**Servo motor for a small robot joint**

**Who needs it**
- Builders of small collaborative arms need one compact AC servo motor for several joints, and as a spare.
- Each joint has a reduction gear of about 100:1.
- Volume: 15,000 a year.

**What it must do**
- 0.2 N m continuous, 0.6 N m peak for starts and stops, 3,000 rpm.
- 24 V supply, 90 W input at the rated point.
- Hold at least 0.3 N m with the power off, with no more than 1.5 arcmin of free movement at the joint.
- Release at 10% under voltage with the motor hot.
- Report the shaft angle within one turn at power-up, to 20 arcmin. The drive reads digital or analogue signals.
- Carry 120 N across the shaft at mid-length and 60 N along it toward the motor, for 20,000 h.

**What it fits**
- 40 mm square flange, two M4 screws on a 46 mm circle.
- Joint bore for a 36 h7 pilot, 5 mm high, sealed by an O-ring of 1.5 mm cord.
- Plain 6 h6 shaft, tip 21.6 mm ahead of the mounting face. It carries a 0.05 kg gear part.
- Power socket on a flexible lead: four round 1.4 mm contacts, 6 mm long, on a 6.8 x 3.5 mm grid.
- Signal leads end in 1.25 mm pitch plugs, one four-way and one six-way.

**Room and mass**
- At most 85 mm behind the mounting face.
- Within 50 mm square, flexible leads excepted. The power contacts may stand 30 mm from the axis on one side.
- At most 500 g.

**Surroundings**
- Indoors, up to 40 °C, bolted to an aluminium joint casting.
- Gear grease ahead of the mounting face.

**Who makes it**
- A maker of small motors and brakes, with its own lines.
- Its dies take at most two side slides, and final assembly is by hand.

---

## What the joint asks of a 40 mm square

At 3,000 rpm, 0.2 N m is 63 W at the shaft. The front bearing has the hardest mechanical duty, because the 120 N acts 10.8 mm ahead of the mounting face. The motor must also hold without power, so a brake shares the length with the winding and the angle sensor.

A 35 mm bore leaves 2.5 mm of wall at the flats of a 40 mm square. That sets the stator's diameter, and torque then comes from length.

## Where brake, winding and sensor go

| Choice | Taken | Set aside | Why |
|---|---|---|---|
| Brake | behind the front bearing | behind the rear bearing | Moving its 14 mm out cuts the bearing span from 47 to 33 mm and raises the front load from 158 to 174 N. The front bearing would also need its own clamp |
| Angle sensor | frameless resolver | encoder | An encoder puts electronics beside a winding that may reach 145 °C. A resolver is iron and copper, but must be phased |
| Stator | one piece, needle wound | separate teeth | Separate teeth take more copper, but twelve pieces would have to form the bore round a 0.35 mm air gap |
| Shell | extruded housing, cast flange | one casting | A core with 2° of draft over 57.5 mm shifts the wall by 2 mm, and the wall at the flats is only 2.5 mm |

From the front, the order is seal, bearing, brake, power contacts, winding, rear bearing, resolver. A can covers the resolver.

## Torque from a 35 mm stator

Twelve slots and ten poles suit short coils on single teeth. The stack is 61 sheets of 0.35 mm, 21.35 mm long. At 0.2 N m the shear on the 18.3 mm magnet ring is 200 / (2π × 9.15² × 21.35) = 0.018 N/mm².

Each tooth has 27 turns of 0.45 mm wire, beside a 1.2 mm lane for the needle. I estimate 0.041 N m/A and 0.16 ohm a phase, so 5 A gives the rated torque. Two paths share each phase, so a wire carries 2.5 A in 0.159 mm², or 16 A/mm². That is high. The stator is therefore bonded into aluminium, and a Pt1000 between two coils lets the drive cut out at 145 °C.

The peak sets the number of turns. I estimate the inductance of a phase at 27² × (0.05 through the gap + 0.16 across the slots + 0.01 round the coil ends) = 160 µH. At 3,000 rpm and 15.9 A that takes 4.0 V, at right angles to 4.3 V of back EMF + 3.8 V of resistance in a hot winding. Together they need √(8.1² + 4.0²) = 9.0 V, and a 24 V link gives 9.8. With 34 turns of 0.4 mm wire, 4 A would do at the rated point, but the peak would need 11.4 V.

The magnet ring is bonded to its core with 0.1 mm of elastic adhesive a side, so the warm core does not stretch it.

## Shaft and bearings

The bearing centres lie 4 and 51 mm behind the face. The front one carries 120 × 61.8 / 47 = 158 N, the rear one 38 N. For a 627 with 60 N of thrust, the equivalent load is 0.56 × 158 + 1.8 × 60 = 196 N. With a rating of 3.3 kN, life is (3300 / 196)³ million turns, about 26,000 h at 3,000 rpm.

The 627 is the fixed bearing. A 695 floats at the rear, and a wave washer preloads both. Rearward thrust passes from a retaining ring on the shaft through the front bearing to the brake body, three screws and the front shield, whose shoulder bears on the flange.

At the 6 mm step the shaft's bending stress is 120 × 9.4 / 21.2 = 53 MPa. Tripled for the sharp corner, that is 160 MPa, below the 260 MPa or so that 420 endures even when annealed. The gear part adds only 0.5 N.

## A brake in 14 mm

Three springs push an armature against a lined disc and a counter plate. A spring's rate is 81,500 × 0.5⁴ / (8 × 2.5³ × 9) = 4.5 N/mm. Compressed by 2.98 mm, each gives 13.5 N. Two faces at a mean radius of 11.25 mm and a friction of 0.4 hold 2 × 0.4 × 40.5 × 11.25 = 364 N mm. When wear has opened the gap from 0.12 to 0.22 mm, about 350 N mm is left.

The disc slides on a square hub with 0.1 mm of play, which allows 1.5° of turn. The armature's guides add 0.08 mm at a radius of 14.7 mm, or 0.3°. Together that is 1.8° at the motor and 1.1 arcmin at the joint. That is within the target as drawn, and a plain square is easy to press from powder and to broach in its mate.

Three spacers set the gap and guide the armature. They are ground in sets to suit the measured armature and disc.

## Pieces, materials and what each process asks

At 15,000 a year, dies and punches are justified for most pieces.

| Piece | Material | Process | Effect on the shape |
|---|---|---|---|
| Housing | aluminium 6063-T6 | extruded, sawn, milled | constant section; corners relieved afterwards |
| Flange | aluminium A380 | die cast, bored | parted across two full corners, so the sides need no draft; two slides |
| Rear shield | aluminium A380 | die cast, turned, milled | 1.5° outside, 2° inside |
| Front shield | aluminium 6061-T6 | turned, milled | pilot and bearing seat in one chucking |
| Can | stainless 304 | deep drawn | 0.5 mm wall, 1.5 mm corner |
| Shaft | stainless 420 | cold formed, turned, hardened, ground | steps down toward both ends |
| Rotor core | 11SMnPb30 | turned | collar that stops the magnet |
| Laminations | M270-35A | stamped, welded as a stack | three weld grooves below the seat |
| End insulators | PPS-GF40 | moulded | 1° draft; one shape for both ends |
| Brake body, hub | sintered steel | pressed, sintered | features along one axis |
| Armature, counter plate | steel DC01 | stamped, ground | flat, with open notches |
| Disc, spacers | stainless 303 | turned | disc broached, spacers ground |
| Springs | spring steel | coiled | 3 mm outside |
| Connection ring | FR4 | circuit board | its tab carries the pins |
| Pins | brass C260 | headed, gold plated | one collar |
| Pin cover | PET | die cut | flat film |
| Resolver clamps | stainless 304 | stamped | flat |

Bearings, seal, magnet ring, resolver, brake coil, linings, terminals, winding sensor, plugs and screws are bought.

In steel, housing and flange would weigh about 135 g more than their estimated 72 g, and the motor would pass 500 g. Both are aluminium.

The front shield is pressed into the flange. A casting could not form its O-ring groove without extra slides, and pores in the groove could leak.

## Current and signals

The connection ring joins the coils and ends in a tab between flange and housing. Its four pins carry three phases and earth. The tab lies in a notch 0.6 mm longer than its thickness, because the height of the stack varies, and sealant fills the rest.

The brake and winding-sensor leads leave through a slit bush in the flange, the resolver leads through a grommet in the can. No lead runs the length of the stator.

## Building it by hand, and opening it again

1. Wind the stator, solder on the connection ring, varnish, and bond the stator into the housing.
2. Press hub and core onto the shaft, bond and magnetise the magnet ring, then press on the rear bearing.
3. Slide the finished brake over the hub, then fit the front bearing, its retaining ring and the flange with its shield. The brake screws go in from behind, at a radius of 15 mm, clear of the rotor.
4. Guide the rotor into the stator, tighten two tie screws and fit the rear shield.
5. Bond on the resolver's rotor, turn its stator to the null, clamp it and close the can.

Three screws free the can for phasing again, once the grommet's sealant is cut. The brake is not serviceable in the field: the 13.4 mm resolver rotor is bonded on behind a 9 mm hole, so the shaft cannot be drawn out. So the motor is replaced whole, and the brief does ask for it as a spare.

## Against the brief

| Target | Verdict |
|---|---|
| 0.2 N m at 3,000 rpm, continuous, 40 °C | to be tested; about 25 W must leave through the joint casting |
| 0.6 N m peak | to be tested; at 3,000 rpm a hot winding needs an estimated 9.0 V a phase, and a 24 V link gives 9.8. The drive must supply 15.9 A, and 5 A at the rated point |
| 90 W input | to be tested; 63 + 18 copper + 7 brake = 88 W leaves 2 W for iron, seal and bearings. If they take more, the drive must lower the brake's voltage once it has released |
| Hold 0.3 N m | to be tested; 0.35 N m when worn, if friction is 0.4. Below 0.34 it would miss, and need stronger springs |
| 1.5 arcmin at the joint | 1.1 as drawn; met only if hub and disc get tolerances that keep their play within 0.14 mm |
| Release hot at 21.6 V | to be tested; estimate 84 N against 40 N across the new gap. At the worn 0.22 mm the pull should still beat the springs' 39 N, but by far less; if it falls short, less wear can be allowed |
| Angle to 20 arcmin | absolute within a turn, read as analogue sine and cosine; accuracy to be tested: resolvers of this size are typically rated at 10 to 15, and any eccentricity in its mounting adds to that |
| Shaft loads for 20,000 h | met by calculated bearing life, about 26,000 h; the life of the bearing grease beside the warm brake is to be tested |
| Flange, pilot, shaft, power contacts, plugs | met: 40 mm square, 46 mm circle; 36 h7 x 5; 6 h6, tip at 21.6; 1.25 mm pitch. The 1.4 mm contacts stand 6 mm on 6.8 x 3.5, but 0.5 mm of that is a 1.9 mm collar; the buyer must say if the socket clears it |
| 85 mm behind the face | met, 74.1 over the can's screw heads |
| 50 mm square; contacts to 30 mm | met; the lead bush reaches 22.5 mm from the axis, the pin tab 27 |
| 500 g | met, 410 g |
| Grease kept out | lip seal, and a groove 1.1 mm deep for the joint's O-ring of 1.5 mm cord; to be tested |
| Two side slides; assembly by hand | met; the flange's die has two |

design.py (build123d, millimetres) builds the pieces and their assembly, and ends with product, the parts list, where each made piece names the folder of its shop programs. Its other words: bodies: what moves as one, the first standing still; joins: how the copies of a body hold; joints: a tree, each at 0 in the pose drawn; after: joints that move first; flexible: thin and springy; stops: copies that meet at the end of a range; springs: their two ends; cables: drawn only; order: each copy with the way it comes from, and how far; show: about six seconds of the product at work; part_of: the larger machine; in_place: wound, tied or threaded where it sits; yearly: how many are made in a year; spec: the ratings, loads, sizes and flows of such a product; drives: what moves each axis; tools: tool points with their payload; tolerances: datums, sizes and fits that matter, by piece. Part 1 of 2:

FILE: design.py
"""AC servo motor with holding brake and resolver, for a joint of a small robot arm.

Every piece is built about its own Z, which is the motor's axis and points to the shaft's tip.
Stations (X_...) are measured along that axis from the flange face; angles run from the far side over the top.
"""
import math

from build123d import *


LEAD_IN = 0.3                                   # chamfer on bores, seats and spigots
SLIP = 0.02                                     # play of a spigot, taken off the shaft
BEARING_PRESS = 0.005                           # seats of the inner rings, k5
BOND = 0.04                                     # play of a bonded seat, taken off the shaft
CAST_DRAFT, CORE_DRAFT = 1.5, 2                 # on the die castings, outside and inside
M2, M2_CORE, M2_CLEAR, COUNTERSINK_D = 2, 1.6, 2.2, 4.5
M25, M25_CORE, M25_CLEAR = 2.5, 2.05, 2.7
PAN_HEAD_H = 1.6                                # ISO 7045 M2
VOLTS, RATED_AMPS, PEAK_AMPS = 24, 5, 15.9

# Pin plate: the tab of the connection ring, which stands out between flange and housing
X_PLATE, BOARD_T = -23, 1
PLATE_W, PLATE_H = 9.6, 7
PLATE_ROOT_R, PLATE_PLAY = 0.5, 0.1
PLATE_END_PLAY = 0.3                            # before and behind it, as it rides on the stack, whose height varies
COVER_T = 0.1                                   # film over the pins' solder joints
PIN_D, PIN_L, PIN_PITCH, PIN_ROWS = 1.4, 6, 6.8, (22.2, 25.7)
PIN_FOOT_D, PIN_FOOT_T = 1.9, 0.5
PIN_TAIL, PIN_HOLE_D = 0.9, 1.5
PIN_SPOTS = [(side * PIN_PITCH / 2, row) for row in PIN_ROWS for side in (-1, 1)]

# Flange: the 40 mm servo flange, two holes for M4 on a 46 mm circle; behind them it houses the brake
WIDTH, FLANGE_T, FLANGE_CORNER_D, FLANGE_EDGE = 40, 8, 52.5, 0.4
HALF = WIDTH / 2
X_JOINT = X_PLATE + PLATE_END_PLAY              # where it meets the housing
BOLT_R, MOUNT_HOLE_D = 23, 4.3
TIE_WASHER_T = 0.5
MOUNT_ANGLES, TIE_ANGLES = (135, 315), (45, 225)
TIE_THREAD, TIE_DRILL = 6.5, 7.9
BORE_D = 35                                     # in flange and housing
SHIELD_SEAT_D, X_SEAT_END, SINK_D, SINK = 34, -7, 36.2, 1       # the shield's shoulder is sunk, so that the flange seats flat
DOWEL_D, DOWEL_L, DOWEL_HOLE = 2, 6, 4
DOWEL_R, DOWEL_ANGLES = 20.3, (34, 236)         # two dowels centre the housing, one way round only
FLUTE_W, FLUTE_TO, X_FLUTE = 3.6, 20.5, -3      # flutes in the bore core out the two full corners
KEY_L, X_KEY, KEY_ANGLE, KEY_SUNK = 4, -2.8, 270, 0.1           # a third one clocks the shield
KEY_HOLE_D = DOWEL_D - 0.01                     # open to the outside, so it is reamed tight

# Front shield: pilot 36 h7, grooved for the joint's O-ring of 1.5 cord
PILOT_D, PILOT_H, LIP_T = 36, 5, 0.4
GROOVE_D, GROOVE_W, GROOVE_EDGE = 33.8, 2, 0.2
RECESS_D, RECESS_DEPTH = 33, 1.5
BOSS_D, COLLAR_D, BOSS_STEP = 19, 8.6, 0.6
X_RECESS = PILOT_H - RECESS_DEPTH
SHAFT_HOLE_D = 6.3
SHIELD_PRESS_D, SHIELD_LEAD, SHIELD_TAPER = 34.05, 2, 0.5       # it slides in as far as the key before it grips
KEYWAY_W, KEYWAY_FROM, X_KEYWAY = 2.1, 14.9, -1.5
SEAL_D, SEAL_W, X_SEAL = 12, 2, 1.3
RING_ROOM_D, X_RING_ROOM = 18, 1
SHIELD_THREAD, SHIELD_DRILL = 4.2, 5.5

# Housing
X_STEP, X_BODY_END = -28.5, -57.5
HOUSING_L = X_JOINT - X_BODY_END
RELIEF, TIE_RELIEF = 12.6, 11.2                 # walls of the corner reliefs, from the axis
EDGE_R, RELIEF_R = 1.3, 2
TIE_RELIEF_R = 4.5
BEVEL_Z, BEVEL_W, BEVEL_R, BLEND_R = 18.4, 3.4, 1.5, 3
REAR_BORE_D = 34.4
EAR_R, EAR_ANGLES = 20.3, (64, 206, 334)
EAR_THREAD, EAR_DRILL, REAR_SCREW_L = 6, 7.5, 6
NOTCH_W, NOTCH_DEPTH = PLATE_W + PLATE_PLAY, BOARD_T + 2 * PLATE_END_PLAY   # takes the pin plate, and so clocks the stator

# Earth: a solder tag from the connection ring to a screw in the housing's bare front face
EARTH_R, EARTH_ANGLE, EARTH_THREAD, EARTH_DRILL, EARTH_ROOM_W, EARTH_ROOM_DEPTH = 19.9, 56, 4.3, 5.5, 5, 2.5
TAG_T, TAG_EYE_D, TAG_W, TAG_LEG, TAG_LEG_R, TAG_HOLE_D = 0.3, 4, 1, 1.5, 14.2, 1.2

# Stator: 12 slots, needle wound
TEETH, LAMINATIONS, LAMINATION_T = 12, 61, 0.35
STACK_L = LAMINATIONS * LAMINATION_T            # stacked to this height, with a sheet more or less
STATOR_D, STATOR_BORE_D = BORE_D - BOND, 19
TOOTH_W, TOOTH_FROM, SLOT_FLOOR, ROOT_R, FLOOR_R = 2.3, 10.4, 15.6, 0.5, 2      # the floor stands square to each tooth
SLOT_MOUTH_W, SLOT_MOUTH_TO = 1.3, 10.1
SLOT_HALF_ANGLE, FIRST_TOOTH = 180 / TEETH, 105
TOOTH_ANGLES = [FIRST_TOOTH + 360 / TEETH * k for k in range(TEETH)]
PEG_R, PEG_HOLE_D, PEG_ANGLES = 16.4, 1, (60, 180, 300)
PEG_D, PEG_L = 0.9, 1.2
WELD_GROOVE_D, WELD_ANGLES = 1, (0, 120, 240)   # the stack's three seams lie below its seat
SLOT_COAT = 0.13                                # epoxy on the walls of the slots, which insulates the coils from the iron; drawn as a gap
INSULATOR_D, INSULATOR_T, INSULATOR_H, DRAFT = 34.2, 0.8, 3.4, 1
FENCE_FROM, FENCE_W, FENCE_H = 9.6, 3.5, 2
COIL_FROM, COIL_TO, COIL_WINDOW = 10.4, 15.45, TOOTH_W + 2 * SLOT_COAT
NEEDLE_LANE, WIRE_D, TURNS = 1.2, 0.45, 27       # beside the lane a coil side has 7.9 mm2, and the enamelled wire fills 65% of it
TERMINAL_W, TERMINAL_L, TERMINAL_R, TERMINAL_PITCH, TERMINAL_HOLE_D = 0.5, 4.5, 16.25, 2.8, 0.9
TERMINAL_SEAT_D, TERMINAL_FLOOR, WIRE_GAP_W, WIRE_GAP_FLOOR, WRAPS = 0.62, 0.6, 4.6, 2.2, 2
RING_D, RING_BORE_D = 34.6, 19.6
SENSOR_W, SENSOR_L, SENSOR_R, SENSOR_SUNK, SENSOR_HOLE_D = 2, 10, 13.5, 1, 2.6  # it lies between two coils
X_RING = X_PLATE - BOARD_T
X_STACK = X_RING - INSULATOR_H
X_STACK_END = X_STACK - STACK_L

# Shaft end: 6 h6, plain
SHAFT_D, X_TIP, TIP_CHAMFER = 6, 21.6, 0.4

# Bearings
FRONT_SEAT_D, FRONT_BEARING_D, FRONT_BEARING_W, X_FRONT_BEARING = 7, 22, 7, -7.5        # 627: 26000 hours at the rated loads and speed
REAR_SEAT_D, REAR_BEARING_D, REAR_BEARING_W, X_REAR_BEARING = 5, 13, 4, -53     # 695
CLIP_GROOVE_D, CLIP_GROOVE_W, CLIP_T, X_JOURNAL = 6.7, 0.9, 0.8, 1.4            # DIN 471 7
BEARING_PROUD = 0.2                             # more than its width can fall short, so that the brake always clamps the outer ring
X_CLIP, X_SHIELD_BACK = X_FRONT_BEARING + FRONT_BEARING_W, X_FRONT_BEARING + BEARING_PROUD
FRONT_JOURNAL_D, REAR_JOURNAL_D = FRONT_SEAT_D + BEARING_PRESS, REAR_SEAT_D + BEARING_PRESS
WAVE_D, WAVE_BORE_D, WAVE_T, WAVE_GAP, WAVE_FREE = 12.8, 10.4, 0.15, 0.8, 1.3       # 11 N of preload

# Brake: spring applied, released by 24 V
BRAKE_D, BRAKE_BORE_D, BRAKE_L, BRAKE_RELIEF_D, BRAKE_RELIEF = 34.94, 9.5, 8.3, 14, 0.4
POCKET_FROM_D, POCKET_D, POCKET_DEPTH, POTTING, LEAD_SLOT_W = 16, 26, 6.5, 0.1, 3
SPACER_R, SPACER_ANGLES, BRAKE_BOLT_R, BRAKE_SCREW_ANGLES = 14.7, (30, 150, 270), 15, (90, 210, 330)
SPRING_R, SPRING_ANGLES, SPRING_POCKET_D, SPRING_POCKET = 15.25, (60, 180, 300), 3.2, 7
SPRING_D, SPRING_WIRE, SPRING_COILS, SPRING_FREE = 3, 0.5, 9, 10.1
BRAKE_GAP = 0.12                                # within 0.03, as spacers, armature and lined disc are ground; it may wear to 0.22
BRAKE_PLATE_D, ARMATURE_T, ARMATURE_BORE_D, COUNTER_T, COUNTER_BORE_D = 34.6, 1.8, 9.6, 1.8, 18.5
SPRING_L = SPRING_POCKET + BRAKE_GAP
DISC_D, DISC_T, DISC_BOSS_D, DISC_L, LINING_BORE_D, LINING_T = 25, 1, 17.5, 3.5, 20, 0.5
GUIDE_NOTCH_W, GUIDE_PLAY, HEAD_NOTCH_W, LEAD_NOTCH_R = 4, 0.08, 4.6, 14.9
SPACER_D, SPACER_L = GUIDE_NOTCH_W - GUIDE_PLAY, BRAKE_GAP + ARMATURE_T + DISC_T + 2 * LINING_T
DISC_SQUARE, DISC_CORNER_R, HUB_PLAY = 11.5, 1.5, 0.1   # with the guides' play, 1.8 degrees of backlash: one minute at the robot's joint
HUB_SQUARE, HUB_CORNER_R, HUB_BORE_D, HUB_L, X_HUB_END = DISC_SQUARE - HUB_PLAY, 1.8, 8, 8, -18.1
HUB_LAND = 0.15                                 # a pressed chamfer ends in a flat, so that its punch has no feather edge
X_POLE = X_FRONT_BEARING - BRAKE_L
X_ARMATURE = X_POLE - BRAKE_GAP - ARMATURE_T
X_DISC = X_ARMATURE - LINING_T - DISC_T
X_COUNTER = X_POLE - SPACER_L - COUNTER_T
X_HUB = X_HUB_END - HUB_L

# Rotor: 10 poles, air gap 0.35
ROTOR_BORE_D, ROTOR_PRESS, SHAFT_NECK_D, REAR_SHOULDER_D, SEAT_TAPER = 7.5, 0.02, 9, 6.5, 1.5
ROTOR_SEAT_D, HUB_SEAT_D = ROTOR_BORE_D + ROTOR_PRESS, HUB_BORE_D + ROTOR_PRESS
MAGNET_D, MAGNET_BORE_D, MAGNET_L = 18.3, 14.5, 21.5
MAGNET_BOND = 0.1                               # a side: elastic adhesive, cured at 120 C, so that the warm core never stretches the ring
CORE_D, CORE_COLLAR_D, CORE_COLLAR_T = MAGNET_BORE_D - 2 * MAGNET_BOND, 15.8, 1
ROTOR_L = MAGNET_L + CORE_COLLAR_T
X_ROTOR = X_HUB - ROTOR_L

# Resolver: frameless and brushless, size 10 as sold (26.5 x 16, bore 4)
RESOLVER_D, RESOLVER_L, RESOLVER_SEAT_D = 26.5, 16, 4
RESOLVER_RIM_L, RESOLVER_BACK_D, RESOLVER_BORE_D, RESOLVER_ROTOR_D = 7, 24, 14, 13.4
X_RESOLVER, X_TAIL, TAIL_D = -54.8, -70.5, RESOLVER_SEAT_D - SLIP
CLAMP_T, CLAMP_FROM, CLAMP_TO, CLAMP_W, CLAMP_CORNER_R = 0.8, 12.2, 17.5, 5, 1
CLAMP_PINCH = 0.15                              # the resolver's rim stands so far above the deck; the clamps tip onto their heels, but are drawn level

# Can
CAN_D, X_CAN, X_CAN_END = 37, -60, -72.5
CAN_WALL, CAN_HOLE_D = 0.5, 2.4                 # three screws hold it by its closed end
CAN_CORNER_R = 3 * CAN_WALL                     # the closed end's edge is rounded by the draw
CAN_L, CAN_BORE_D = X_CAN - X_CAN_END, CAN_D - 2 * CAN_WALL

# Rear shield: three round ears, each with a recess in its front face that opens past the housing's edge
EAR_D, EAR_T, EAR_EDGE_R, EAR_CENTRE_R, EAR_RECESS_D = 4.8, 1.8, 0.6, 20.9, 3.2
EAR_RECESS = 1
RIM_D, RIM_T, NECK_D = 36, 1, 34.6
REAR_SPIGOT_L, REAR_HUB_D, REAR_HOLE_D, CAST_R = 4.2, 16.4, 9, 0.8
ROTOR_ROOM_D, ROTOR_ROOM = 15, 0.4              # in front of the resolver's rotor
SEAT_CORE_D = 25.6                              # the resolver's seat as cast, at its floor; it opens into a lead-in
X_REAR_HUB, X_CLAMP = X_REAR_BEARING + REAR_BEARING_W, X_RESOLVER - RESOLVER_RIM_L
X_DECK, X_POSTS = X_CLAMP + CLAMP_PINCH, X_CAN_END + CAN_WALL
DECK_R, POST_ANGLES, CLAMP_ANGLES = 15.2, (90, 210, 330), (30, 150, 270)        # the resolver's leads swing through a whole pole pair between two posts
POST_D, POST_EDGE_R = 5.4, 0.6                  # their feet centre the can, with 0.3 of play
SPOT_FACE_D, SPOT_FACE = 8, 0.4                 # seats of the clamps
DECK_THREAD, DECK_DRILL = 4, 5.8

# Leads: both sets leave on the far side through open notches, and end in JST GH plugs
LEAD_D, LEAD_PITCH, LEAD_BEND, LEAD_R = 0.7, 0.72, 2.1, 15.2
BUSH_D, BUSH_BORE_D, BUSH_L = 2.5, 2, 5
GROMMET_D, GROMMET_NECK_D, GROMMET_BORE_D, GROMMET_LIP, GROMMET_GROOVE = 7, 5, 2.4, 1, 1
GROMMET_L = GROMMET_GROOVE + 2 * GROMMET_LIP
X_BUSH, X_GROMMET, GROMMET_R = X_JOINT + BUSH_D / 2, X_DECK - 2 * SPOT_FACE - GROMMET_D / 2, CAN_D / 2 - GROMMET_GROOVE - GROMMET_LIP
X_RESOLVER_LEADS, RESOLVER_LEAD_ANGLE = -67.5, 35
PLUG_PITCH, PLUG_ENDS, PLUG_L, PLUG_H, PLUG_LATCH_H = 1.25, 2.5, 5.7, 2.4, 4.15
PLUG_Y, PLUG_REACH, DROP_R = 27, 11, 4
BRAKE_WAYS, RESOLVER_WAYS = 4, 6


def polar(radius, angles):
    return [(radius * math.cos(math.radians(a)), radius * math.sin(math.radians(a))) for a in angles]


def turn(point, angle):
    c, s = math.cos(math.radians(angle)), math.sin(math.radians(angle))
    return (point[0] * c - point[1] * s, point[0] * s + point[1] * c, *point[2:])


def slope(angle):
    return math.tan(math.radians(angle))


def outline(corners):
    """A face through corners (x, y) or (x, y, radius)."""
    with BuildSketch() as sketch:
        with BuildLine():
            Polyline(*[c[:2] for c in corners], close=True)
        make_face()
        for x, y, *radius in corners:
            if radius:
                fillet(sketch.vertices().sort_by_distance((x, y, 0))[0], radius[0])
    return sketch.sketch if sketch.face().normal_at().Z > 0 else -sketch.face()


def half_section(points):
    """The face that is revolved, through (diameter, z) or (diameter, z, radius)."""
    return Plane.XZ * outline([(d / 2, *rest) for d, *rest in points])


def sleeve(outside, bore, length, edge=0.0, lead=0.0):
    """The half section of a ring, with its outer edges and the mouths of its bore chamfered."""
    points = [(bore + 2 * lead, 0), (outside - 2 * edge, 0), (outside, edge), (outside, length - edge), (outside - 2 * edge, length),
              (bore + 2 * lead, length), (bore, length - lead), (bore, lead)]
    return half_section(list(dict.fromkeys(points)))


def radial_slots(start, end, angles, width):
    """Slots along a radius, by the centres of their round ends."""
    with BuildSketch() as sketch:
        with PolarLocations((start + end) / 2, len(angles), angles[0]):
            SlotCenterToCenter(end - start, width)
    return sketch.sketch


def lead_notch(z, width, way):
    """The outline of a notch on the far side, with a round end about z; it opens up (1) or down (-1)."""
    with BuildSketch(Plane.YZ.offset(HALF)) as sketch:
        with Locations((0, z + way * width)):
            SlotCenterToCenter(2 * width, width, rotation=90)
    return sketch.sketch


# ---- housing and shields

MOUNT_RELIEF = [(-RELIEF, HALF, EDGE_R), (-RELIEF, RELIEF, RELIEF_R), (-HALF, RELIEF, EDGE_R)]
FULL_CORNER = [(HALF, BEVEL_Z, BEVEL_R), (HALF - BEVEL_W, HALF, BLEND_R)]
TIE_CORNER = [(HALF, TIE_RELIEF, EDGE_R), (RELIEF, TIE_RELIEF, TIE_RELIEF_R), (RELIEF, BEVEL_Z, BEVEL_R), (RELIEF - BEVEL_W, HALF, BLEND_R)]
FRONT_SECTION = [turn(p, a) for a in (0, 180) for p in FULL_CORNER + MOUNT_RELIEF]
REAR_SECTION = [turn(p, a) for a in (0, 180) for p in TIE_CORNER + MOUNT_RELIEF]


def make_housing():
    """Z = 0 is its rear face."""
    step, shoulder = X_STEP - X_BODY_END, X_STACK_END - X_BODY_END
    with BuildPart() as housing:
        extrude(outline(REAR_SECTION), step)
        extrude(Plane.XY.offset(step) * outline(FRONT_SECTION), HOUSING_L - step)
        revolve(half_section([(0, 0), (REAR_BORE_D + 2 * LEAD_IN, 0), (REAR_BORE_D, LEAD_IN), (REAR_BORE_D, shoulder), (BORE_D, shoulder),
                              (BORE_D, HOUSING_L - LEAD_IN), (BORE_D + 2 * LEAD_IN, HOUSING_L), (0, HOUSING_L)]), Axis.Z, mode=Mode.SUBTRACT)
        for radius, angles, d, depth in ((BOLT_R, TIE_ANGLES, M25_CLEAR, HOUSING_L - step), (DOWEL_R, DOWEL_ANGLES, DOWEL_D + SLIP, DOWEL_HOLE),
                                         (EARTH_R, [EARTH_ANGLE], M2, EARTH_DRILL)):
            with BuildSketch(Plane.XY.offset(HOUSING_L)):
                with Locations(*polar(radius, angles)):
                    Circle(d / 2)
            extrude(amount=-depth, mode=Mode.SUBTRACT)
        with BuildSketch():
            with Locations(*polar(EAR_R, EAR_ANGLES)):
                Circle(M2 / 2)
        extrude(amount=EAR_DRILL, mode=Mode.SUBTRACT)
        with BuildSketch(Plane.XY.offset(HOUSING_L)):
            Rectangle(NOTCH_W, HALF, align=(Align.CENTER, Align.MIN))
        extrude(amount=-NOTCH_DEPTH, mode=Mode.SUBTRACT)
    return housing.part


FLANGE_BORE = [(SINK_D + 2 * LEAD_IN, 0), (SINK_D, -LEAD_IN), (SINK_D, -SINK), (SHIELD_SEAT_D + 2 * LEAD_IN, -SINK), (SHIELD_SEAT_D, -SINK - LEAD_IN),
               (SHIELD_SEAT_D, X_SEAT_END), (BORE_D, X_SEAT_END), (BORE_D, X_JOINT + LEAD_IN), (BORE_D + 2 * LEAD_IN, X_JOINT)]


def flange_plate():
    with BuildSketch() as sketch:
        Rectangle(WIDTH, WIDTH)
        Circle(FLANGE_CORNER_D / 2, mode=Mode.INTERSECT)
    return sketch.sketch


def flutes(start):
    """The cores of the full corners, from a station at or behind the joint."""
    width = FLUTE_W + 2 * (X_JOINT - start) * slope(CORE_DRAFT)
    with BuildPart() as cores:
        extrude(Plane.XY.offset(start) * radial_slots(RELIEF, FLUTE_TO - FLUTE_W / 2, TIE_ANGLES, width), X_FLUTE - start, taper=CORE_DRAFT)
    return cores.part


def make_flange():
    """Die cast. Its die parts across the full corners, so the sides need no draft and lie flush with the housing. Z = 0 is the mounting face."""
    joint, cores = Plane.XY.offset(X_JOINT), flutes(X_JOINT)
    with BuildPart() as flange:
        extrude(flange_plate(), -FLANGE_T)
        chamfer(flange.edges().group_by(Axis.Z)[-1], FLANGE_EDGE)
        with Locations(*polar(BOLT_R, MOUNT_ANGLES)):
            Hole(MOUNT_HOLE_D / 2)
        extrude(joint * outline(FRONT_SECTION), -FLANGE_T - X_JOINT)
        revolve(half_section([(0, 0), *FLANGE_BORE, (0, X_JOINT)]), Axis.Z, mode=Mode.SUBTRACT)
        add(cores, mode=Mode.SUBTRACT)
        for radius, angles, d, depth in ((BOLT_R, TIE_ANGLES, M25, TIE_DRILL), (DOWEL_R, DOWEL_ANGLES, DOWEL_D, DOWEL_HOLE)):
            with BuildSketch(joint):
                with Locations(*polar(radius, angles)):
                    Circle(d / 2)
            extrude(amount=depth, mode=Mode.SUBTRACT)
        extrude(joint * radial_slots(TAG_LEG_R, EARTH_R, [EARTH_ANGLE], EARTH_ROOM_W), EARTH_ROOM_DEPTH, mode=Mode.SUBTRACT)
        extrude(lead_notch(X_BUSH, BUSH_D, -1), -HALF, mode=Mode.SUBTRACT)
        with BuildSketch(Plane((0, 0, X_KEY), z_dir=turn((1, 0, 0), KEY_ANGLE))):
            Circle(KEY_HOLE_D / 2)
        extrude(amount=HALF, mode=Mode.SUBTRACT)
    return flange.part


SHIELD_OUTSIDE = [(SHIELD_SEAT_D - SLIP - 2 * LEAD_IN, X_SHIELD_BACK), (SHIELD_SEAT_D - SLIP, X_SHIELD_BACK + LEAD_IN), (SHIELD_SEAT_D - SLIP, X_SHIELD_BACK + SHIELD_LEAD),
                  (SHIELD_PRESS_D, X_SHIELD_BACK + SHIELD_LEAD + SHIELD_TAPER), (SHIELD_PRESS_D, -SINK), (PILOT_D, -SINK)]
SHIELD_GROOVE = [(PILOT_D, LIP_T - GROOVE_EDGE), (PILOT_D - 2 * GROOVE_EDGE, LIP_T), (GROOVE_D, LIP_T),
                 (GROOVE_D, LIP_T + GROOVE_W), (PILOT_D - 2 * GROOVE_EDGE, LIP_T + GROOVE_W), (PILOT_D, LIP_T + GROOVE_W + GROOVE_EDGE)]
SHIELD_PILOT = [*SHIELD_GROOVE, (PILOT_D, PILOT_H - LEAD_IN), (PILOT_D - 2 * LEAD_IN, PILOT_H)]
SHIELD_FACE = [(RECESS_D, PILOT_H), (RECESS_D - 2 * RECESS_DEPTH, X_RECESS), (BOSS_D, X_RECESS), (BOSS_D, X_RECESS + BOSS_STEP),
               (COLLAR_D, X_RECESS + BOSS_STEP), (COLLAR_D, X_RECESS + 2 * BOSS_STEP), (SHAFT_HOLE_D, X_RECESS + 2 * BOSS_STEP)]
SHIELD_INSIDE = [(FRONT_BEARING_D + 2 * LEAD_IN, X_SHIELD_BACK), (FRONT_BEARING_D, X_SHIELD_BACK + LEAD_IN), (FRONT_BEARING_D, X_CLIP), (RING_ROOM_D, X_CLIP),
                 (RING_ROOM_D, X_RING_ROOM), (SEAL_D + 2 * LEAD_IN, X_RING_ROOM), (SEAL_D, X_SEAL), (SEAL_D, X_SEAL + SEAL_W), (SHAFT_HOLE_D, X_SEAL + SEAL_W)]


def make_front_shield():
    """Pilot, bearing seat and the spigot for the flange in one turned piece. Z = 0 lies on the mounting face."""
    with BuildPart() as shield:
        revolve(half_section(SHIELD_OUTSIDE + SHIELD_PILOT + SHIELD_FACE + SHIELD_INSIDE[::-1]), Axis.Z)
        with BuildSketch(Plane.XY.offset(X_SHIELD_BACK)):
            with Locations(*polar(BRAKE_BOLT_R, BRAKE_SCREW_ANGLES)):
                Circle(M2 / 2)
        extrude(amount=SHIELD_DRILL, mode=Mode.SUBTRACT)
        extrude(Plane.XY.offset(X_SHIELD_BACK) * radial_slots(KEYWAY_FROM + KEYWAY_W / 2, HALF, [KEY_ANGLE], KEYWAY_W), X_KEYWAY - X_SHIELD_BACK, mode=Mode.SUBTRACT)
    return shield.part


def from_body_end(points):
    return [(d, x - X_BODY_END, *radius) for d, x, *radius in points]


REAR_HUB_TOP_D, SPIGOT_D = REAR_HUB_D - 2 * (X_REAR_HUB - X_BODY_END - REAR_SPIGOT_L) * slope(CAST_DRAFT), REAR_BORE_D - SLIP
REAR_HUB = from_body_end([(REAR_HUB_TOP_D, X_REAR_HUB), (REAR_HUB_D, X_BODY_END + REAR_SPIGOT_L, CAST_R)])
REAR_SPIGOT = [(SPIGOT_D - 2 * LEAD_IN, REAR_SPIGOT_L), (SPIGOT_D, REAR_SPIGOT_L - LEAD_IN), (SPIGOT_D, 0)]
RESOLVER_SEAT = from_body_end([(RESOLVER_D + SLIP, X_POSTS), (RESOLVER_D + SLIP, X_RESOLVER), (ROTOR_ROOM_D, X_RESOLVER),
                               (ROTOR_ROOM_D - ROTOR_ROOM, X_RESOLVER + ROTOR_ROOM), (REAR_HOLE_D, X_RESOLVER + ROTOR_ROOM)])
REAR_BEARING_SEAT = from_body_end([(REAR_BEARING_D + 2 * LEAD_IN, X_REAR_HUB), (REAR_BEARING_D + SLIP / 2, X_REAR_HUB - LEAD_IN),
                                   (REAR_BEARING_D + SLIP / 2, X_REAR_BEARING - WAVE_GAP), (REAR_HOLE_D, X_REAR_BEARING - WAVE_GAP)])
SEAT_CORE = from_body_end([(SEAT_CORE_D + 2 * (X_RESOLVER - X_POSTS) * slope(CORE_DRAFT), X_POSTS), (SEAT_CORE_D, X_RESOLVER)])


def ear_outlines():
    with BuildSketch() as sketch:
        add([radial_slots(DECK_R - EAR_D / 2, EAR_CENTRE_R, [angle], EAR_D) for angle in EAR_ANGLES])
    return sketch.sketch


def rear_shield_back():
    """Ears, rim, neck and posts, which stay as cast."""
    deck, posts = X_DECK - SPOT_FACE - X_BODY_END, X_POSTS - X_BODY_END
    with BuildPart() as back:
        extrude(ear_outlines(), -EAR_T, taper=CAST_DRAFT)
        fillet(back.edges().group_by(Axis.Z)[0], EAR_EDGE_R)
        revolve(half_section([(0, 0), (RIM_D, 0), (RIM_D - 2 * RIM_T * slope(CAST_DRAFT), -RIM_T), (NECK_D, -RIM_T),
                              (NECK_D + 2 * (deck + RIM_T) * slope(CAST_DRAFT), deck), (0, deck)]), Axis.Z)
        with BuildSketch(Plane.XY.offset(-RIM_T)):
            with Locations(*polar(DECK_R, POST_ANGLES)):
                Circle(POST_D / 2)
        extrude(amount=posts + RIM_T, taper=CAST_DRAFT)
        fillet(back.edges().group_by(Axis.Z)[0], POST_EDGE_R)
    return back.part


def make_rear_shield():
    """Die cast. Z = 0 lies on the housing's rear face."""
    back, deck, posts = rear_shield_back(), X_DECK - X_BODY_END, X_POSTS - X_BODY_END
    with BuildPart() as shield:
        add(back)
        revolve(half_section([(0, REAR_HUB[0][1]), *REAR_HUB, *REAR_SPIGOT, (0, 0)]), Axis.Z)
        revolve(half_section([(0, posts), *SEAT_CORE, (0, SEAT_CORE[-1][1])]), Axis.Z, mode=Mode.SUBTRACT)
        revolve(half_section([(0, posts), *RESOLVER_SEAT, *REAR_BEARING_SEAT[::-1], (0, REAR_HUB[0][1])]), Axis.Z, mode=Mode.SUBTRACT)
        with BuildSketch():
            with Locations(*polar(EAR_CENTRE_R, EAR_ANGLES)):
                Circle(EAR_RECESS_D / 2)
        extrude(amount=-EAR_RECESS, mode=Mode.SUBTRACT)
        with Locations(*polar(EAR_R, EAR_ANGLES)):
            Hole(M2_CLEAR / 2)
        for level, angles, d, depth in ((deck, CLAMP_ANGLES, SPOT_FACE_D, -SPOT_FACE), (deck, CLAMP_ANGLES, M2, DECK_DRILL), (posts, POST_ANGLES, M2, DECK_DRILL)):
            with BuildSketch(Plane.XY.offset(level)):
                with Locations(*polar(DECK_R, angles)):
                    Circle(d / 2)
            extrude(amount=depth, mode=Mode.SUBTRACT)
    return shield.part


CAN_OUTSIDE = [(0, 0), (CAN_D, 0, CAN_CORNER_R), (CAN_D, CAN_L)]
CAN_INSIDE = [(0, CAN_WALL), (CAN_BORE_D, CAN_WALL, CAN_CORNER_R - CAN_WALL), (CAN_BORE_D, CAN_L)]


def make_can():
    """Deep drawn. Z = 0 is its closed end."""
    with BuildPart() as can:
        revolve(half_section(CAN_OUTSIDE + CAN_INSIDE[::-1]), Axis.Z)
        extrude(lead_notch(X_GROMMET - X_CAN_END, GROMMET_NECK_D, 1), -HALF, mode=Mode.SUBTRACT)
        with Locations(*polar(DECK_R, POST_ANGLES)):
            Hole(CAN_HOLE_D / 2)
    return can.part


# ---- stator

def flank(radius, inset=0.0):
    """A point on a tooth's flank, seen from the slot that lies along X."""
    return turn((radius, TOOTH_W / 2 + inset), -SLOT_HALF_ANGLE)


def slot_corners(mouth, inset=0.0):
    """A slot, from the corners of one side of its mouth."""
    floor = SLOT_FLOOR - inset
    near = [*mouth, (*flank(floor, inset), ROOT_R - inset)]
    return [*near, (floor / math.cos(math.radians(SLOT_HALF_ANGLE)), 0, FLOOR_R - inset), *[(x, -y, *radius) for x, y, *radius in near[::-1]]]


def slot(mouth, inset=0.0):
    return outline(slot_corners(mouth, inset))


SLOT_MOUTH = [(STATOR_BORE_D / 2 - 0.5, -SLOT_MOUTH_W / 2), (SLOT_MOUTH_TO, -SLOT_MOUTH_W / 2), flank(TOOTH_FROM)]
COATED_MOUTH = [flank(FENCE_FROM, SLOT_COAT)]
TERMINAL_PAIR = [(TERMINAL_R, side * TERMINAL_PITCH / 2) for side in (-1, 1)]
TERMINAL_SPOTS = [turn(spot, angle) for angle in TOOTH_ANGLES for spot in TERMINAL_PAIR]


def make_lamination():
    punch = slot(SLOT_MOUTH)
    with BuildPart() as lamination:
        with BuildSketch():
            Circle(STATOR_D / 2)
            Circle(STATOR_BORE_D / 2, mode=Mode.SUBTRACT)
            with PolarLocations(0, TEETH, SLOT_HALF_ANGLE):
                add(punch, mode=Mode.SUBTRACT)
            with Locations(*polar(PEG_R, PEG_ANGLES)):
                Circle(PEG_HOLE_D / 2, mode=Mode.SUBTRACT)
            with Locations(*polar(STATOR_D / 2, WELD_ANGLES)):
                Circle(WELD_GROOVE_D / 2, mode=Mode.SUBTRACT)
        extrude(amount=LAMINATION_T)
    return lamination.part


def make_end_insulator():
    """Z = 0 lies on the stack. Behind each tooth its wall has a gap with the seats of two terminals."""
    fence_t, wall_h = COIL_FROM - FENCE_FROM, INSULATOR_H - INSULATOR_T
    coated = slot(COATED_MOUTH, SLOT_COAT)
    with BuildPart() as insulator:
        with BuildSketch():
            Circle(INSULATOR_D / 2)
            with PolarLocations(0, TEETH, SLOT_HALF_ANGLE):
                add(coated, mode=Mode.SUBTRACT)
            RegularPolygon(COIL_FROM, TEETH, major_radius=False, rotation=SLOT_HALF_ANGLE, mode=Mode.SUBTRACT)
            with PolarLocations(FENCE_FROM, TEETH):
                Rectangle(fence_t, FENCE_W, align=(Align.MIN, Align.CENTER))
        extrude(amount=INSULATOR_T)
        with BuildSketch(Plane.XY.offset(INSULATOR_T)):     # the wall that carries the connection ring
            Circle(INSULATOR_D / 2)
        extrude(amount=wall_h, taper=DRAFT)
        for z in (INSULATOR_T, INSULATOR_H):
            with BuildSketch(Plane.XY.offset(z)):           # its inside
                RegularPolygon(SLOT_FLOOR - SLOT_COAT + (z - INSULATOR_T) * slope(DRAFT), TEETH, major_radius=False, rotation=SLOT_HALF_ANGLE)
        loft(ruled=True, mode=Mode.SUBTRACT)
        with BuildSketch(Plane.XY.offset(INSULATOR_H)):
            with PolarLocations(TERMINAL_R, TEETH):
                Rectangle(WIRE_GAP_W, WIRE_GAP_W)
        extrude(amount=WIRE_GAP_FLOOR - INSULATOR_H, taper=DRAFT, mode=Mode.SUBTRACT)
        with BuildSketch(Plane.XY.offset(TERMINAL_FLOOR)):
            with Locations(*[turn(spot, -FIRST_TOOTH) for spot in TERMINAL_SPOTS]):
                Circle(TERMINAL_SEAT_D / 2)
        extrude(amount=INSULATOR_H, mode=Mode.SUBTRACT)
        with BuildSketch(Plane.XY.offset(INSULATOR_T)):     # fences that keep the turns out of the bore
            with PolarLocations(FENCE_FROM, TEETH):
                Rectangle(fence_t, FENCE_W, align=(Align.MIN, Align.CENTER))
        extrude(amount=FENCE_H, taper=DRAFT)
        with BuildSketch():
            with Locations(*polar(PEG_R, PEG_ANGLES)):
                Circle(PEG_D / 2)
        extrude(amount=-PEG_L, taper=DRAFT)
    return insulator.part


def make_terminal():
    """A square bobbin pin, pointed at both ends; only its corners bite into the round seat."""
    with BuildPart() as terminal:
        Box(TERMINAL_W, TERMINAL_W, TERMINAL_L, align=(Align.CENTER, Align.CENTER, Align.MIN))
        chamfer(terminal.edges().filter_by(Plane.XY), TERMINAL_W / 3)
    return terminal.part


def make_coil():
    """The turns round the tooth on X; Z = 0 is the stack's front face. Each end is wrapped round its terminal."""
    window, half_slot = STACK_L + 2 * INSULATOR_T, math.radians(SLOT_HALF_ANGLE)
    coated = slot(COATED_MOUTH, SLOT_COAT)
    with BuildPart() as coil:
        for radius in (COIL_FROM, COIL_TO):
            build = radius * math.tan(half_slot) - NEEDLE_LANE / 2 / math.cos(half_slot) - COIL_WINDOW / 2
            with BuildSketch(Plane.YZ.offset(radius)):
                with Locations((0, -STACK_L / 2)):
                    RectangleRounded(COIL_WINDOW + 2 * build, window + 2 * build, build)
        loft()
        with BuildSketch(Plane.XY.offset(INSULATOR_T)):     # the insulated tooth
            Circle(STATOR_D / 2)
            with PolarLocations(0, 2, -SLOT_HALF_ANGLE, 4 * SLOT_HALF_ANGLE):
                add(coated, mode=Mode.SUBTRACT)
        extrude(amount=-window, mode=Mode.SUBTRACT)
        with BuildSketch(Plane.XY.offset(WIRE_GAP_FLOOR)):
            with Locations(*TERMINAL_PAIR):
                RectangleRounded(TERMINAL_W + 2 * WIRE_D, TERMINAL_W + 2 * WIRE_D, WIRE_D)
                Rectangle(TERMINAL_W, TERMINAL_W, mode=Mode.SUBTRACT)
        extrude(amount=WRAPS * WIRE_D)
        with BuildSketch(Plane.YZ.offset(TERMINAL_R - (TERMINAL_W + WIRE_D) / 2)):
            with Locations(*[(y, WIRE_GAP_FLOOR + WIRE_D) for _, y in TERMINAL_PAIR]):
                Circle(WIRE_D / 2)
        extrude(amount=-2 * WIRE_D)
    return coil.part


def make_winding_sensor():
    """Z = 0 is the end with its leads."""
    with BuildPart() as sensor:
        with BuildSketch():
            RectangleRounded(SENSOR_W, NEEDLE_LANE, 0.2)
        extrude(amount=-SENSOR_L)
    return sensor.part


TAG_SPOT = polar(TAG_LEG_R, [EARTH_ANGLE])[0]


def make_connection_ring():
    """One board with the pin plate."""
    with BuildPart() as ring:
        with BuildSketch() as sketch:
            Circle(RING_D / 2)
            Rectangle(PLATE_W, HALF + PLATE_H, align=(Align.CENTER, Align.MIN))
            fillet([v for v in sketch.vertices() if 0 < v.Y < HALF and abs(v.X) < PLATE_W], PLATE_ROOT_R)
            Circle(RING_BORE_D / 2, mode=Mode.SUBTRACT)
        extrude(amount=BOARD_T)
        for spots, d in ((TERMINAL_SPOTS, TERMINAL_HOLE_D), (PIN_SPOTS, PIN_HOLE_D), ([TAG_SPOT], TAG_HOLE_D), ([(SENSOR_R, 0)], SENSOR_HOLE_D)):
            with Locations(*spots):
                Hole(d / 2)
    return ring.part


def make_earth_tag():
    """Its eye lies about Z on Z = 0; the leg is bent down into the board."""
    reach = EARTH_R - TAG_LEG_R
    with BuildPart() as tag:
        with BuildSketch(Plane.XZ):
            with BuildLine():
                FilletPolyline((0, TAG_T / 2), (-reach, TAG_T / 2), (-reach, -TAG_LEG), radius=TAG_T)
            trace(line_width=TAG_T)
        extrude(amount=TAG_W / 2, both=True)
        with BuildSketch():
            Circle(TAG_EYE_D / 2)
        extrude(amount=TAG_T)
        Hole(M2_CLEAR / 2)
    return tag.part


def make_pin_cover():
    with BuildPart() as cover:
        Box(PLATE_W, PLATE_H, COVER_T, align=(Align.CENTER, Align.MIN, Align.MIN))
    return cover.part


PIN_PROFILE = [(0, -PIN_TAIL), (PIN_D, -PIN_TAIL), (PIN_D, 0), (PIN_FOOT_D, 0), (PIN_FOOT_D, PIN_FOOT_T), (PIN_D, PIN_FOOT_T),
               (PIN_D, PIN_L - 0.1), (PIN_D - 0.2, PIN_L), (0, PIN_L)]


def make_pin():
    with BuildPart() as pin:
        revolve(half_section(PIN_PROFILE), Axis.Z)
    return pin.part


# ---- rotor

def step_up(small, large, x, way):
    """A shoulder of the shaft with its lead-in, met while going along way."""
    return [(small, x), (max(large - 2 * LEAD_IN, small + 0.1), x), (large, x + way * LEAD_IN)]


SHAFT_FRONT = [(SHAFT_D - 2 * TIP_CHAMFER, X_TIP), (SHAFT_D, X_TIP - TIP_CHAMFER), *step_up(SHAFT_D, FRONT_JOURNAL_D, X_JOURNAL, -1),
               (FRONT_JOURNAL_D, X_FRONT_BEARING), (SHAFT_NECK_D, X_FRONT_BEARING)]
SHAFT_REAR = [(TAIL_D - 2 * LEAD_IN, X_TAIL), (TAIL_D, X_TAIL + LEAD_IN), *step_up(TAIL_D, REAR_JOURNAL_D, X_RESOLVER, 1),
              (REAR_JOURNAL_D, X_REAR_HUB), (REAR_SHOULDER_D, X_REAR_HUB), (ROTOR_SEAT_D, X_REAR_HUB + SEAT_TAPER),
              (ROTOR_SEAT_D, X_HUB), (HUB_SEAT_D, X_HUB + SEAT_TAPER / 2), (HUB_SEAT_D, X_HUB_END), (SHAFT_NECK_D, X_HUB_END)]


def make_shaft():
    """Z = 0 lies in the plane of the mounting face."""
    with BuildPart() as shaft:
        revolve(half_section([(0, X_TIP)] + SHAFT_FRONT + SHAFT_REAR[::-1] + [(0, X_TAIL)]), Axis.Z)
        revolve(Pos(0, 0, X_CLIP) * sleeve(SHAFT_NECK_D, CLIP_GROOVE_D, CLIP_GROOVE_W), Axis.Z, mode=Mode.SUBTRACT)
    return shaft.part


CORE_OUTSIDE = [(CORE_D - 2 * LEAD_IN, 0), (CORE_D, LEAD_IN), (CORE_D, MAGNET_L), (CORE_COLLAR_D, MAGNET_L), (CORE_COLLAR_D, ROTOR_L)]


def make_rotor_core():
    """The magnet stops on its collar. Both ends are drilled where the balancing machine asks."""
    with BuildPart() as core:
        revolve(half_section(CORE_OUTSIDE + [(ROTOR_BORE_D + 2 * LEAD_IN, ROTOR_L), (ROTOR_BORE_D, ROTOR_L - LEAD_IN),
                                             (ROTOR_BORE_D, LEAD_IN), (ROTOR_BORE_D + 2 * LEAD_IN, 0)]), Axis.Z)
    return core.part


def make_magnet_ring():
    with BuildPart() as magnet:
        revolve(sleeve(MAGNET_D, MAGNET_BORE_D, MAGNET_L, 0.2, 0.2), Axis.Z)
    return magnet.part


# ---- brake

BRAKE_OUTSIDE = [(BRAKE_D - 2 * LEAD_IN, BRAKE_L), (BRAKE_D, BRAKE_L - LEAD_IN), (BRAKE_D, 0)]
BRAKE_INSIDE = [(BRAKE_RELIEF_D, BRAKE_L), (BRAKE_RELIEF_D - BRAKE_RELIEF, BRAKE_L - BRAKE_RELIEF), (BRAKE_BORE_D, BRAKE_L - BRAKE_RELIEF), (BRAKE_BORE_D, 0)]


def coil_pocket():
    """With the slot for the coil's leads."""
    with BuildSketch() as sketch:
        Circle(POCKET_D / 2)
        Rectangle(BRAKE_D, LEAD_SLOT_W, align=(Align.MIN, Align.CENTER))
        Circle(POCKET_FROM_D / 2, mode=Mode.SUBTRACT)
    return sketch.sketch


def make_brake_body():
    """The magnet's iron, sintered, and centred by the flange's bore. Z = 0 is its pole face; its back clamps the front bearing's outer ring."""
    with BuildPart() as body:
        revolve(half_section(BRAKE_OUTSIDE + BRAKE_INSIDE[::-1]), Axis.Z)
        extrude(coil_pocket(), POCKET_DEPTH, mode=Mode.SUBTRACT)
        with BuildSketch():
            with Locations(*polar(SPRING_R, SPRING_ANGLES)):
                Circle(SPRING_POCKET_D / 2)
        extrude(amount=SPRING_POCKET, mode=Mode.SUBTRACT)
        with Locations(*polar(BRAKE_BOLT_R, BRAKE_SCREW_ANGLES)):
            Hole(M2_CLEAR / 2)
        with Locations(*polar(SPACER_R, SPACER_ANGLES)):
            Hole(M2 / 2)
    return body.part


def make_brake_coil():
    with BuildPart() as coil:
        revolve(sleeve(POCKET_D - 2 * POTTING, POCKET_FROM_D + 2 * POTTING, POCKET_DEPTH - 2 * POTTING, 0.3), Axis.Z)
    return coil.part


def make_brake_spring():
    with BuildPart() as spring:
        revolve(sleeve(SPRING_D, SPRING_D - 2 * SPRING_WIRE, SPRING_L), Axis.Z)
    return spring.part


def brake_plate(bore, guide_w=None):
    """A ring, notched for the coil's leads, the heads of the mounting screws and, if it slides on them, the spacers."""
    notches = [radial_slots(LEAD_NOTCH_R, HALF, [0], LEAD_SLOT_W), radial_slots(BRAKE_BOLT_R, HALF, BRAKE_SCREW_ANGLES, HEAD_NOTCH_W)]
    if guide_w:
        notches.append(radial_slots(SPACER_R, HALF, SPACER_ANGLES, guide_w))
    with BuildSketch() as sketch:
        Circle(BRAKE_PLATE_D / 2)
        Circle(bore / 2, mode=Mode.SUBTRACT)
        add(notches, mode=Mode.SUBTRACT)
    return sketch.sketch


def make_armature():
    with BuildPart() as armature:
        extrude(brake_plate(ARMATURE_BORE_D, GUIDE_NOTCH_W), ARMATURE_T)
    return armature.part


def make_counter_plate():
    """Z = 0 is the face that takes the screw heads."""
    with BuildPart() as plate:
        extrude(brake_plate(COUNTER_BORE_D), COUNTER_T)
        with Locations(*[Location(spot, (180, 0, 0)) for spot in polar(SPACER_R, SPACER_ANGLES)]):
            CounterSinkHole(M2_CLEAR / 2, COUNTERSINK_D / 2, counter_sink_angle=90)
    return plate.part


def make_spacer():
    with BuildPart() as spacer:
        revolve(sleeve(SPACER_D, M2_CLEAR, SPACER_L), Axis.Z)
    return spacer.part


DISC_OUTSIDE = [(DISC_BOSS_D - 2 * LEAD_IN, DISC_T - DISC_L), (DISC_BOSS_D, DISC_T - DISC_L + LEAD_IN), (DISC_BOSS_D, 0), (DISC_D, 0), (DISC_D, DISC_T)]


def make_brake_disc():
    """Z = 0 is the face from which its boss reaches back through the counter plate."""
    with BuildPart() as disc:
        revolve(half_section([(0, DISC_T - DISC_L), *DISC_OUTSIDE, (0, DISC_T)]), Axis.Z)
        with BuildSketch():
            RectangleRounded(DISC_SQUARE, DISC_SQUARE, DISC_CORNER_R)
        extrude(amount=DISC_L, both=True, mode=Mode.SUBTRACT)
    return disc.part


def make_lining():
    with BuildPart() as lining:
        revolve(sleeve(DISC_D, LINING_BORE_D, LINING_T), Axis.Z)
    return lining.part


def hub_square(inset=0.0):
    with BuildSketch() as sketch:
        RectangleRounded(HUB_SQUARE - 2 * inset, HUB_SQUARE - 2 * inset, HUB_CORNER_R - inset)
    return sketch.sketch


def hub_body():
    """Both ends are alike, so that it goes on either way round."""
    with BuildPart() as body:
        extrude(Plane.XY.offset(LEAD_IN) * hub_square(), HUB_L - 2 * LEAD_IN)
        for end in (Plane.XY.offset(HUB_L - LEAD_IN), -Plane.XY.offset(LEAD_IN)):
            extrude(end * hub_square(HUB_LAND), LEAD_IN, taper=45)
    return body.part


def make_brake_hub():
    """Sintered. Z = 0 is the end on which the rotor core stops."""
    body = hub_body()
    with BuildPart() as hub:
        add(body)
        with Locations(Location((0, 0, 0), (180, 0, 0)), Location((0, 0, HUB_L))):
            CounterSinkHole(HUB_BORE_D / 2, HUB_BORE_D / 2 + LEAD_IN, counter_sink_angle=90)
    return hub.part


# ---- resolver and leads

def make_resolver_stator():
    """Z = 0 is its front face; the clamps bear on the step."""
    with BuildPart() as stator:
        revolve(half_section([(RESOLVER_BORE_D, 0), (RESOLVER_D - 2 * LEAD_IN, 0), (RESOLVER_D, -LEAD_IN), (RESOLVER_D, -RESOLVER_RIM_L),
                              (RESOLVER_BACK_D, -RESOLVER_RIM_L), (RESOLVER_BACK_D, -RESOLVER_L), (RESOLVER_BORE_D, -RESOLVER_L)]), Axis.Z)
    return stator.part


def make_resolver_rotor():
    with BuildPart() as rotor:
        revolve(sleeve(RESOLVER_ROTOR_D, RESOLVER_SEAT_D, RESOLVER_L, LEAD_IN), Axis.Z)
    return rotor.part


CLAMP_CORNERS = [(x - DECK_R, y * CLAMP_W / 2, CLAMP_CORNER_R) for x, y in ((CLAMP_FROM, -1), (CLAMP_TO, -1), (CLAMP_TO, 1), (CLAMP_FROM, 1))]


def make_resolver_clamp():
    with BuildPart() as clamp:
        extrude(outline(CLAMP_CORNERS), CLAMP_T)
        Hole(M2_CLEAR / 2)
    return clamp.part


def make_lead_bush():
    with BuildPart() as bush:
        revolve(sleeve(BUSH_D, BUSH_BORE_D, BUSH_L), Axis.Z)
    return bush.part


def make_grommet():
    with BuildPart() as grommet:
        revolve(sleeve(GROMMET_D, GROMMET_BORE_D, GROMMET_L, LEAD_IN), Axis.Z)
        revolve(Pos(0, 0, GROMMET_LIP) * sleeve(GROMMET_D, GROMMET_NECK_D, GROMMET_GROOVE), Axis.Z, mode=Mode.SUBTRACT)
    return grommet.part


def plug(ways):
    """JST GH, keyed by its latch. It lies on Z = 0; the leads enter at X = 0."""
    width, on_floor = (ways - 1) * PLUG_PITCH + PLUG_ENDS, (Align.MIN, Align.CENTER, Align.MIN)
    with BuildPart() as housing:
        Box(PLUG_L, width, PLUG_H, align=on_floor)
        Box(PLUG_L, width / 2, PLUG_LATCH_H, align=on_floor)
        with Locations((0, 0, PLUG_H)):                     # room under the latch
            Box(PLUG_L - 1.5, width, 0.9, align=on_floor, mode=Mode.SUBTRACT)
        with BuildSketch(Plane.YZ.offset(PLUG_L)):          # mouths of the contacts
            with Locations((0, PLUG_H / 2)), GridLocations(PLUG_PITCH, 0, ways, 1):
                Rectangle(0.5, 1)
        extrude(amount=-PLUG_L / 2, mode=Mode.SUBTRACT)
    return housing.part


def make_brake_plug():
    return plug(BRAKE_WAYS)


def make_resolver_plug():
    return plug(RESOLVER_WAYS)

# ---- standard parts

def ball_row(bore, outside, width, play=0.0):
    with BuildSketch(Plane.XZ) as sketch:
        with Locations(((bore + outside) / 4, width / 2)):
            Circle(0.26 * (outside - bore) / 2 + play)
    return sketch.sketch


def inner_ring(bore, outside, width):
    with BuildPart() as ring:
        revolve(sleeve(bore + 0.32 * (outside - bore), bore, width, 0, 0.15), Axis.Z)
        revolve(ball_row(bore, outside, width, 0.02), Axis.Z, mode=Mode.SUBTRACT)
    return ring.part


def outer_ring(bore, outside, width):
    """With the row of balls, and seals that stand back from its faces."""
    inside, land = bore + 0.36 * (outside - bore), bore + 0.62 * (outside - bore)
    with BuildPart() as ring:
        revolve(sleeve(outside, land, width, 0.2), Axis.Z)
        revolve(Pos(0, 0, 0.2) * sleeve(land, inside, width - 0.4), Axis.Z)
        revolve(ball_row(bore, outside, width), Axis.Z)
    return ring.part


def make_front_bearing_inner():
    return inner_ring(FRONT_SEAT_D, FRONT_BEARING_D, FRONT_BEARING_W)


def make_front_bearing_outer():
    return outer_ring(FRONT_SEAT_D, FRONT_BEARING_D, FRONT_BEARING_W)


def make_rear_bearing_inner():
    return inner_ring(REAR_SEAT_D, REAR_BEARING_D, REAR_BEARING_W)


def make_rear_bearing_outer():
    return outer_ring(REAR_SEAT_D, REAR_BEARING_D, REAR_BEARING_W)


def make_shaft_seal():
    """Its open side and lip face the gear's grease."""
    with BuildPart() as seal:
        revolve(half_section([(SHAFT_D + 1, 0), (SEAL_D, 0), (SEAL_D, SEAL_W), (SEAL_D - 1.8, SEAL_W), (SEAL_D - 1.8, 0.7), (SHAFT_D + 2, 0.7),
                              (SHAFT_D + 0.8, 1.8), (SHAFT_D, 1.5), (SHAFT_D, 1.2)]), Axis.Z)
    return seal.part


def make_retaining_ring():
    with BuildPart() as ring:
        with BuildSketch():
            with Locations((-0.25, 0)):
                Circle(CLIP_GROOVE_D / 2 + 1.15)
            with Locations((4.7, -1.5), (4.7, 1.5)):
                Circle(1.1)
                Circle(0.55, mode=Mode.SUBTRACT)
            Circle(CLIP_GROOVE_D / 2, mode=Mode.SUBTRACT)
            Rectangle(FRONT_SEAT_D, 0.7, align=(Align.MIN, Align.CENTER), mode=Mode.SUBTRACT)
        extrude(amount=CLIP_T)
    return ring.part


def make_wave_washer():
    """Three waves, drawn at its free height into the two faces that it presses."""
    width, steps = (WAVE_D - WAVE_BORE_D) / 2, 8
    with BuildPart() as washer:
        for wave in range(3):
            for k in range(steps + 1):
                rise = (WAVE_FREE - WAVE_T) * (1 - math.cos(2 * math.pi * k / steps)) / 2
                with BuildSketch(Plane.XZ.rotated((0, 0, 120 * (wave + k / steps)))):
                    with Locations((WAVE_BORE_D / 2, rise)):
                        Rectangle(width, WAVE_T, align=Align.MIN)
            loft(ruled=True)
    return washer.part


def shank(d, length):
    return [(d, -length + 0.12 * d), (0.76 * d, -length), (0, -length)]


def cap_screw(d, length, head, key):
    with BuildPart() as screw:
        revolve(half_section([(0, d), (head - 0.2 * d, d), (head, 0.9 * d), (head, 0), (d, 0)] + shank(d, length)), Axis.Z)
        with BuildSketch(Plane.XY.offset(d)):
            RegularPolygon(key / 2, 6, major_radius=False)
        extrude(amount=-0.55 * d, mode=Mode.SUBTRACT)
    return screw.part


def pan_screw(length):
    with BuildPart() as screw:
        revolve(half_section([(0, PAN_HEAD_H), (2.4, PAN_HEAD_H), (3.5, 1.2), (4, 0.7), (4, 0), (M2, 0)] + shank(M2, length)), Axis.Z)
        with BuildSketch(Plane.XY.offset(PAN_HEAD_H)):
            Rectangle(2, 0.5)
            Rectangle(0.5, 2)
        extrude(amount=-0.95, mode=Mode.SUBTRACT)
    return screw.part


def make_tie_screw():
    return cap_screw(M25, 12, 4.5, 2)


def make_tie_washer():
    with BuildPart() as washer:
        revolve(sleeve(6, M25_CLEAR, TIE_WASHER_T), Axis.Z)
    return washer.part


def make_brake_screw():
    return cap_screw(M2, 12, 3.8, 1.5)


def make_spacer_screw():
    with BuildPart() as screw:
        revolve(half_section([(0, 0), (4.48, 0), (M2, -1.24)] + shank(M2, 10)), Axis.Z)
        with BuildSketch():
            RegularPolygon(0.65, 6, major_radius=False)
        extrude(amount=-0.88, mode=Mode.SUBTRACT)
    return screw.part


def make_can_screw():
    return pan_screw(4)


def make_rear_screw():
    """Its button head is small enough to pass beside the can's rim."""
    with BuildPart() as screw:
        revolve(half_section([(0, 1.3), (2.4, 1.3, 1), (3.5, 0.2), (3.5, 0), (M2, 0)] + shank(M2, REAR_SCREW_L)), Axis.Z)
        with BuildSketch(Plane.XY.offset(1.3)):
            RegularPolygon(0.65, 6, major_radius=False)
        extrude(amount=-0.8, mode=Mode.SUBTRACT)
    return screw.part


def make_clamp_screw():
    return pan_screw(4)


def make_earth_screw():
    return pan_screw(4)


def dowel(length):
    with BuildPart() as pin:
        Cylinder(DOWEL_D / 2, length, align=(Align.CENTER, Align.CENTER, Align.MIN))
        chamfer(pin.edges().filter_by(GeomType.CIRCLE), 0.2)
    return pin.part


def make_dowel():
    return dowel(DOWEL_L)


def make_key_pin():
    return dowel(KEY_L)


# ---- places

AXIS = Plane((0, 0, HALF), x_dir=(0, 1, 0), z_dir=(1, 0, 0)).location


def ahead(x, angle=0, radius=0):
    """A place at station x, with the piece's Z toward the tip."""
    return AXIS * Rot(0, 0, angle) * Pos(radius, 0, x)


def astern(x, angle=0, radius=0):
    """The same with the piece's Z toward the can."""
    return ahead(x, angle, radius) * Rot(180, 0, 0)


def outward(x, angle, radius):
    """The same with the piece's Z away from the axis."""
    return ahead(x, angle, radius) * Rot(0, 90, 0)


def point(x, radius=0, angle=0, aside=0):
    y, z = turn((radius, aside), angle)
    return [x, y, HALF + z]


if __name__ == "__main__":
    lamination, insulator, coil = make_lamination(), make_end_insulator(), make_coil()
    pin, terminal, lining, joint_dowel = make_pin(), make_terminal(), make_lining(), make_dowel()
    spring, spacer, clamp, tie_washer = make_brake_spring(), make_spacer(), make_resolver_clamp(), make_tie_washer()
    tie_screw, brake_screw, spacer_screw = make_tie_screw(), make_brake_screw(), make_spacer_screw()
    rear_screw, clamp_screw, can_screw = make_rear_screw(), make_clamp_screw(), make_can_screw()
    assembly = Compound(children=[
        ahead(X_BODY_END) * make_housing(),  # Housing-1
        ahead(0) * make_flange(),  # Flange-1
        ahead(0) * make_front_shield(),  # Front shield-1
        ahead(X_BODY_END) * make_rear_shield(),  # Rear shield-1
        ahead(X_CAN_END) * make_can(),  # Can-1
        *[ahead(X_JOINT - DOWEL_L / 2, a, DOWEL_R) * joint_dowel for a in DOWEL_ANGLES],  # Dowel
        outward(X_KEY, KEY_ANGLE, HALF - KEY_SUNK - KEY_L) * make_key_pin(),  # Key pin-1
        *[ahead(X_STACK_END + k * LAMINATION_T, FIRST_TOOTH) * lamination for k in range(LAMINATIONS)],  # Lamination
        ahead(X_STACK, FIRST_TOOTH) * insulator,  # End insulator-1
        astern(X_STACK_END, FIRST_TOOTH) * insulator,  # End insulator-2
        *[ahead(X_STACK + TERMINAL_FLOOR, a) * Pos(spot) * terminal for a in TOOTH_ANGLES for spot in TERMINAL_PAIR],  # Terminal
        *[ahead(X_STACK, a) * coil for a in TOOTH_ANGLES],  # Coil
        ahead(X_STACK - SENSOR_SUNK, 0, SENSOR_R) * make_winding_sensor(),  # Winding sensor-1
        ahead(X_RING) * make_connection_ring(),  # Connection ring-1
        *[astern(X_RING, 180) * Pos(-x, y) * pin for x, y in PIN_SPOTS],  # Pin
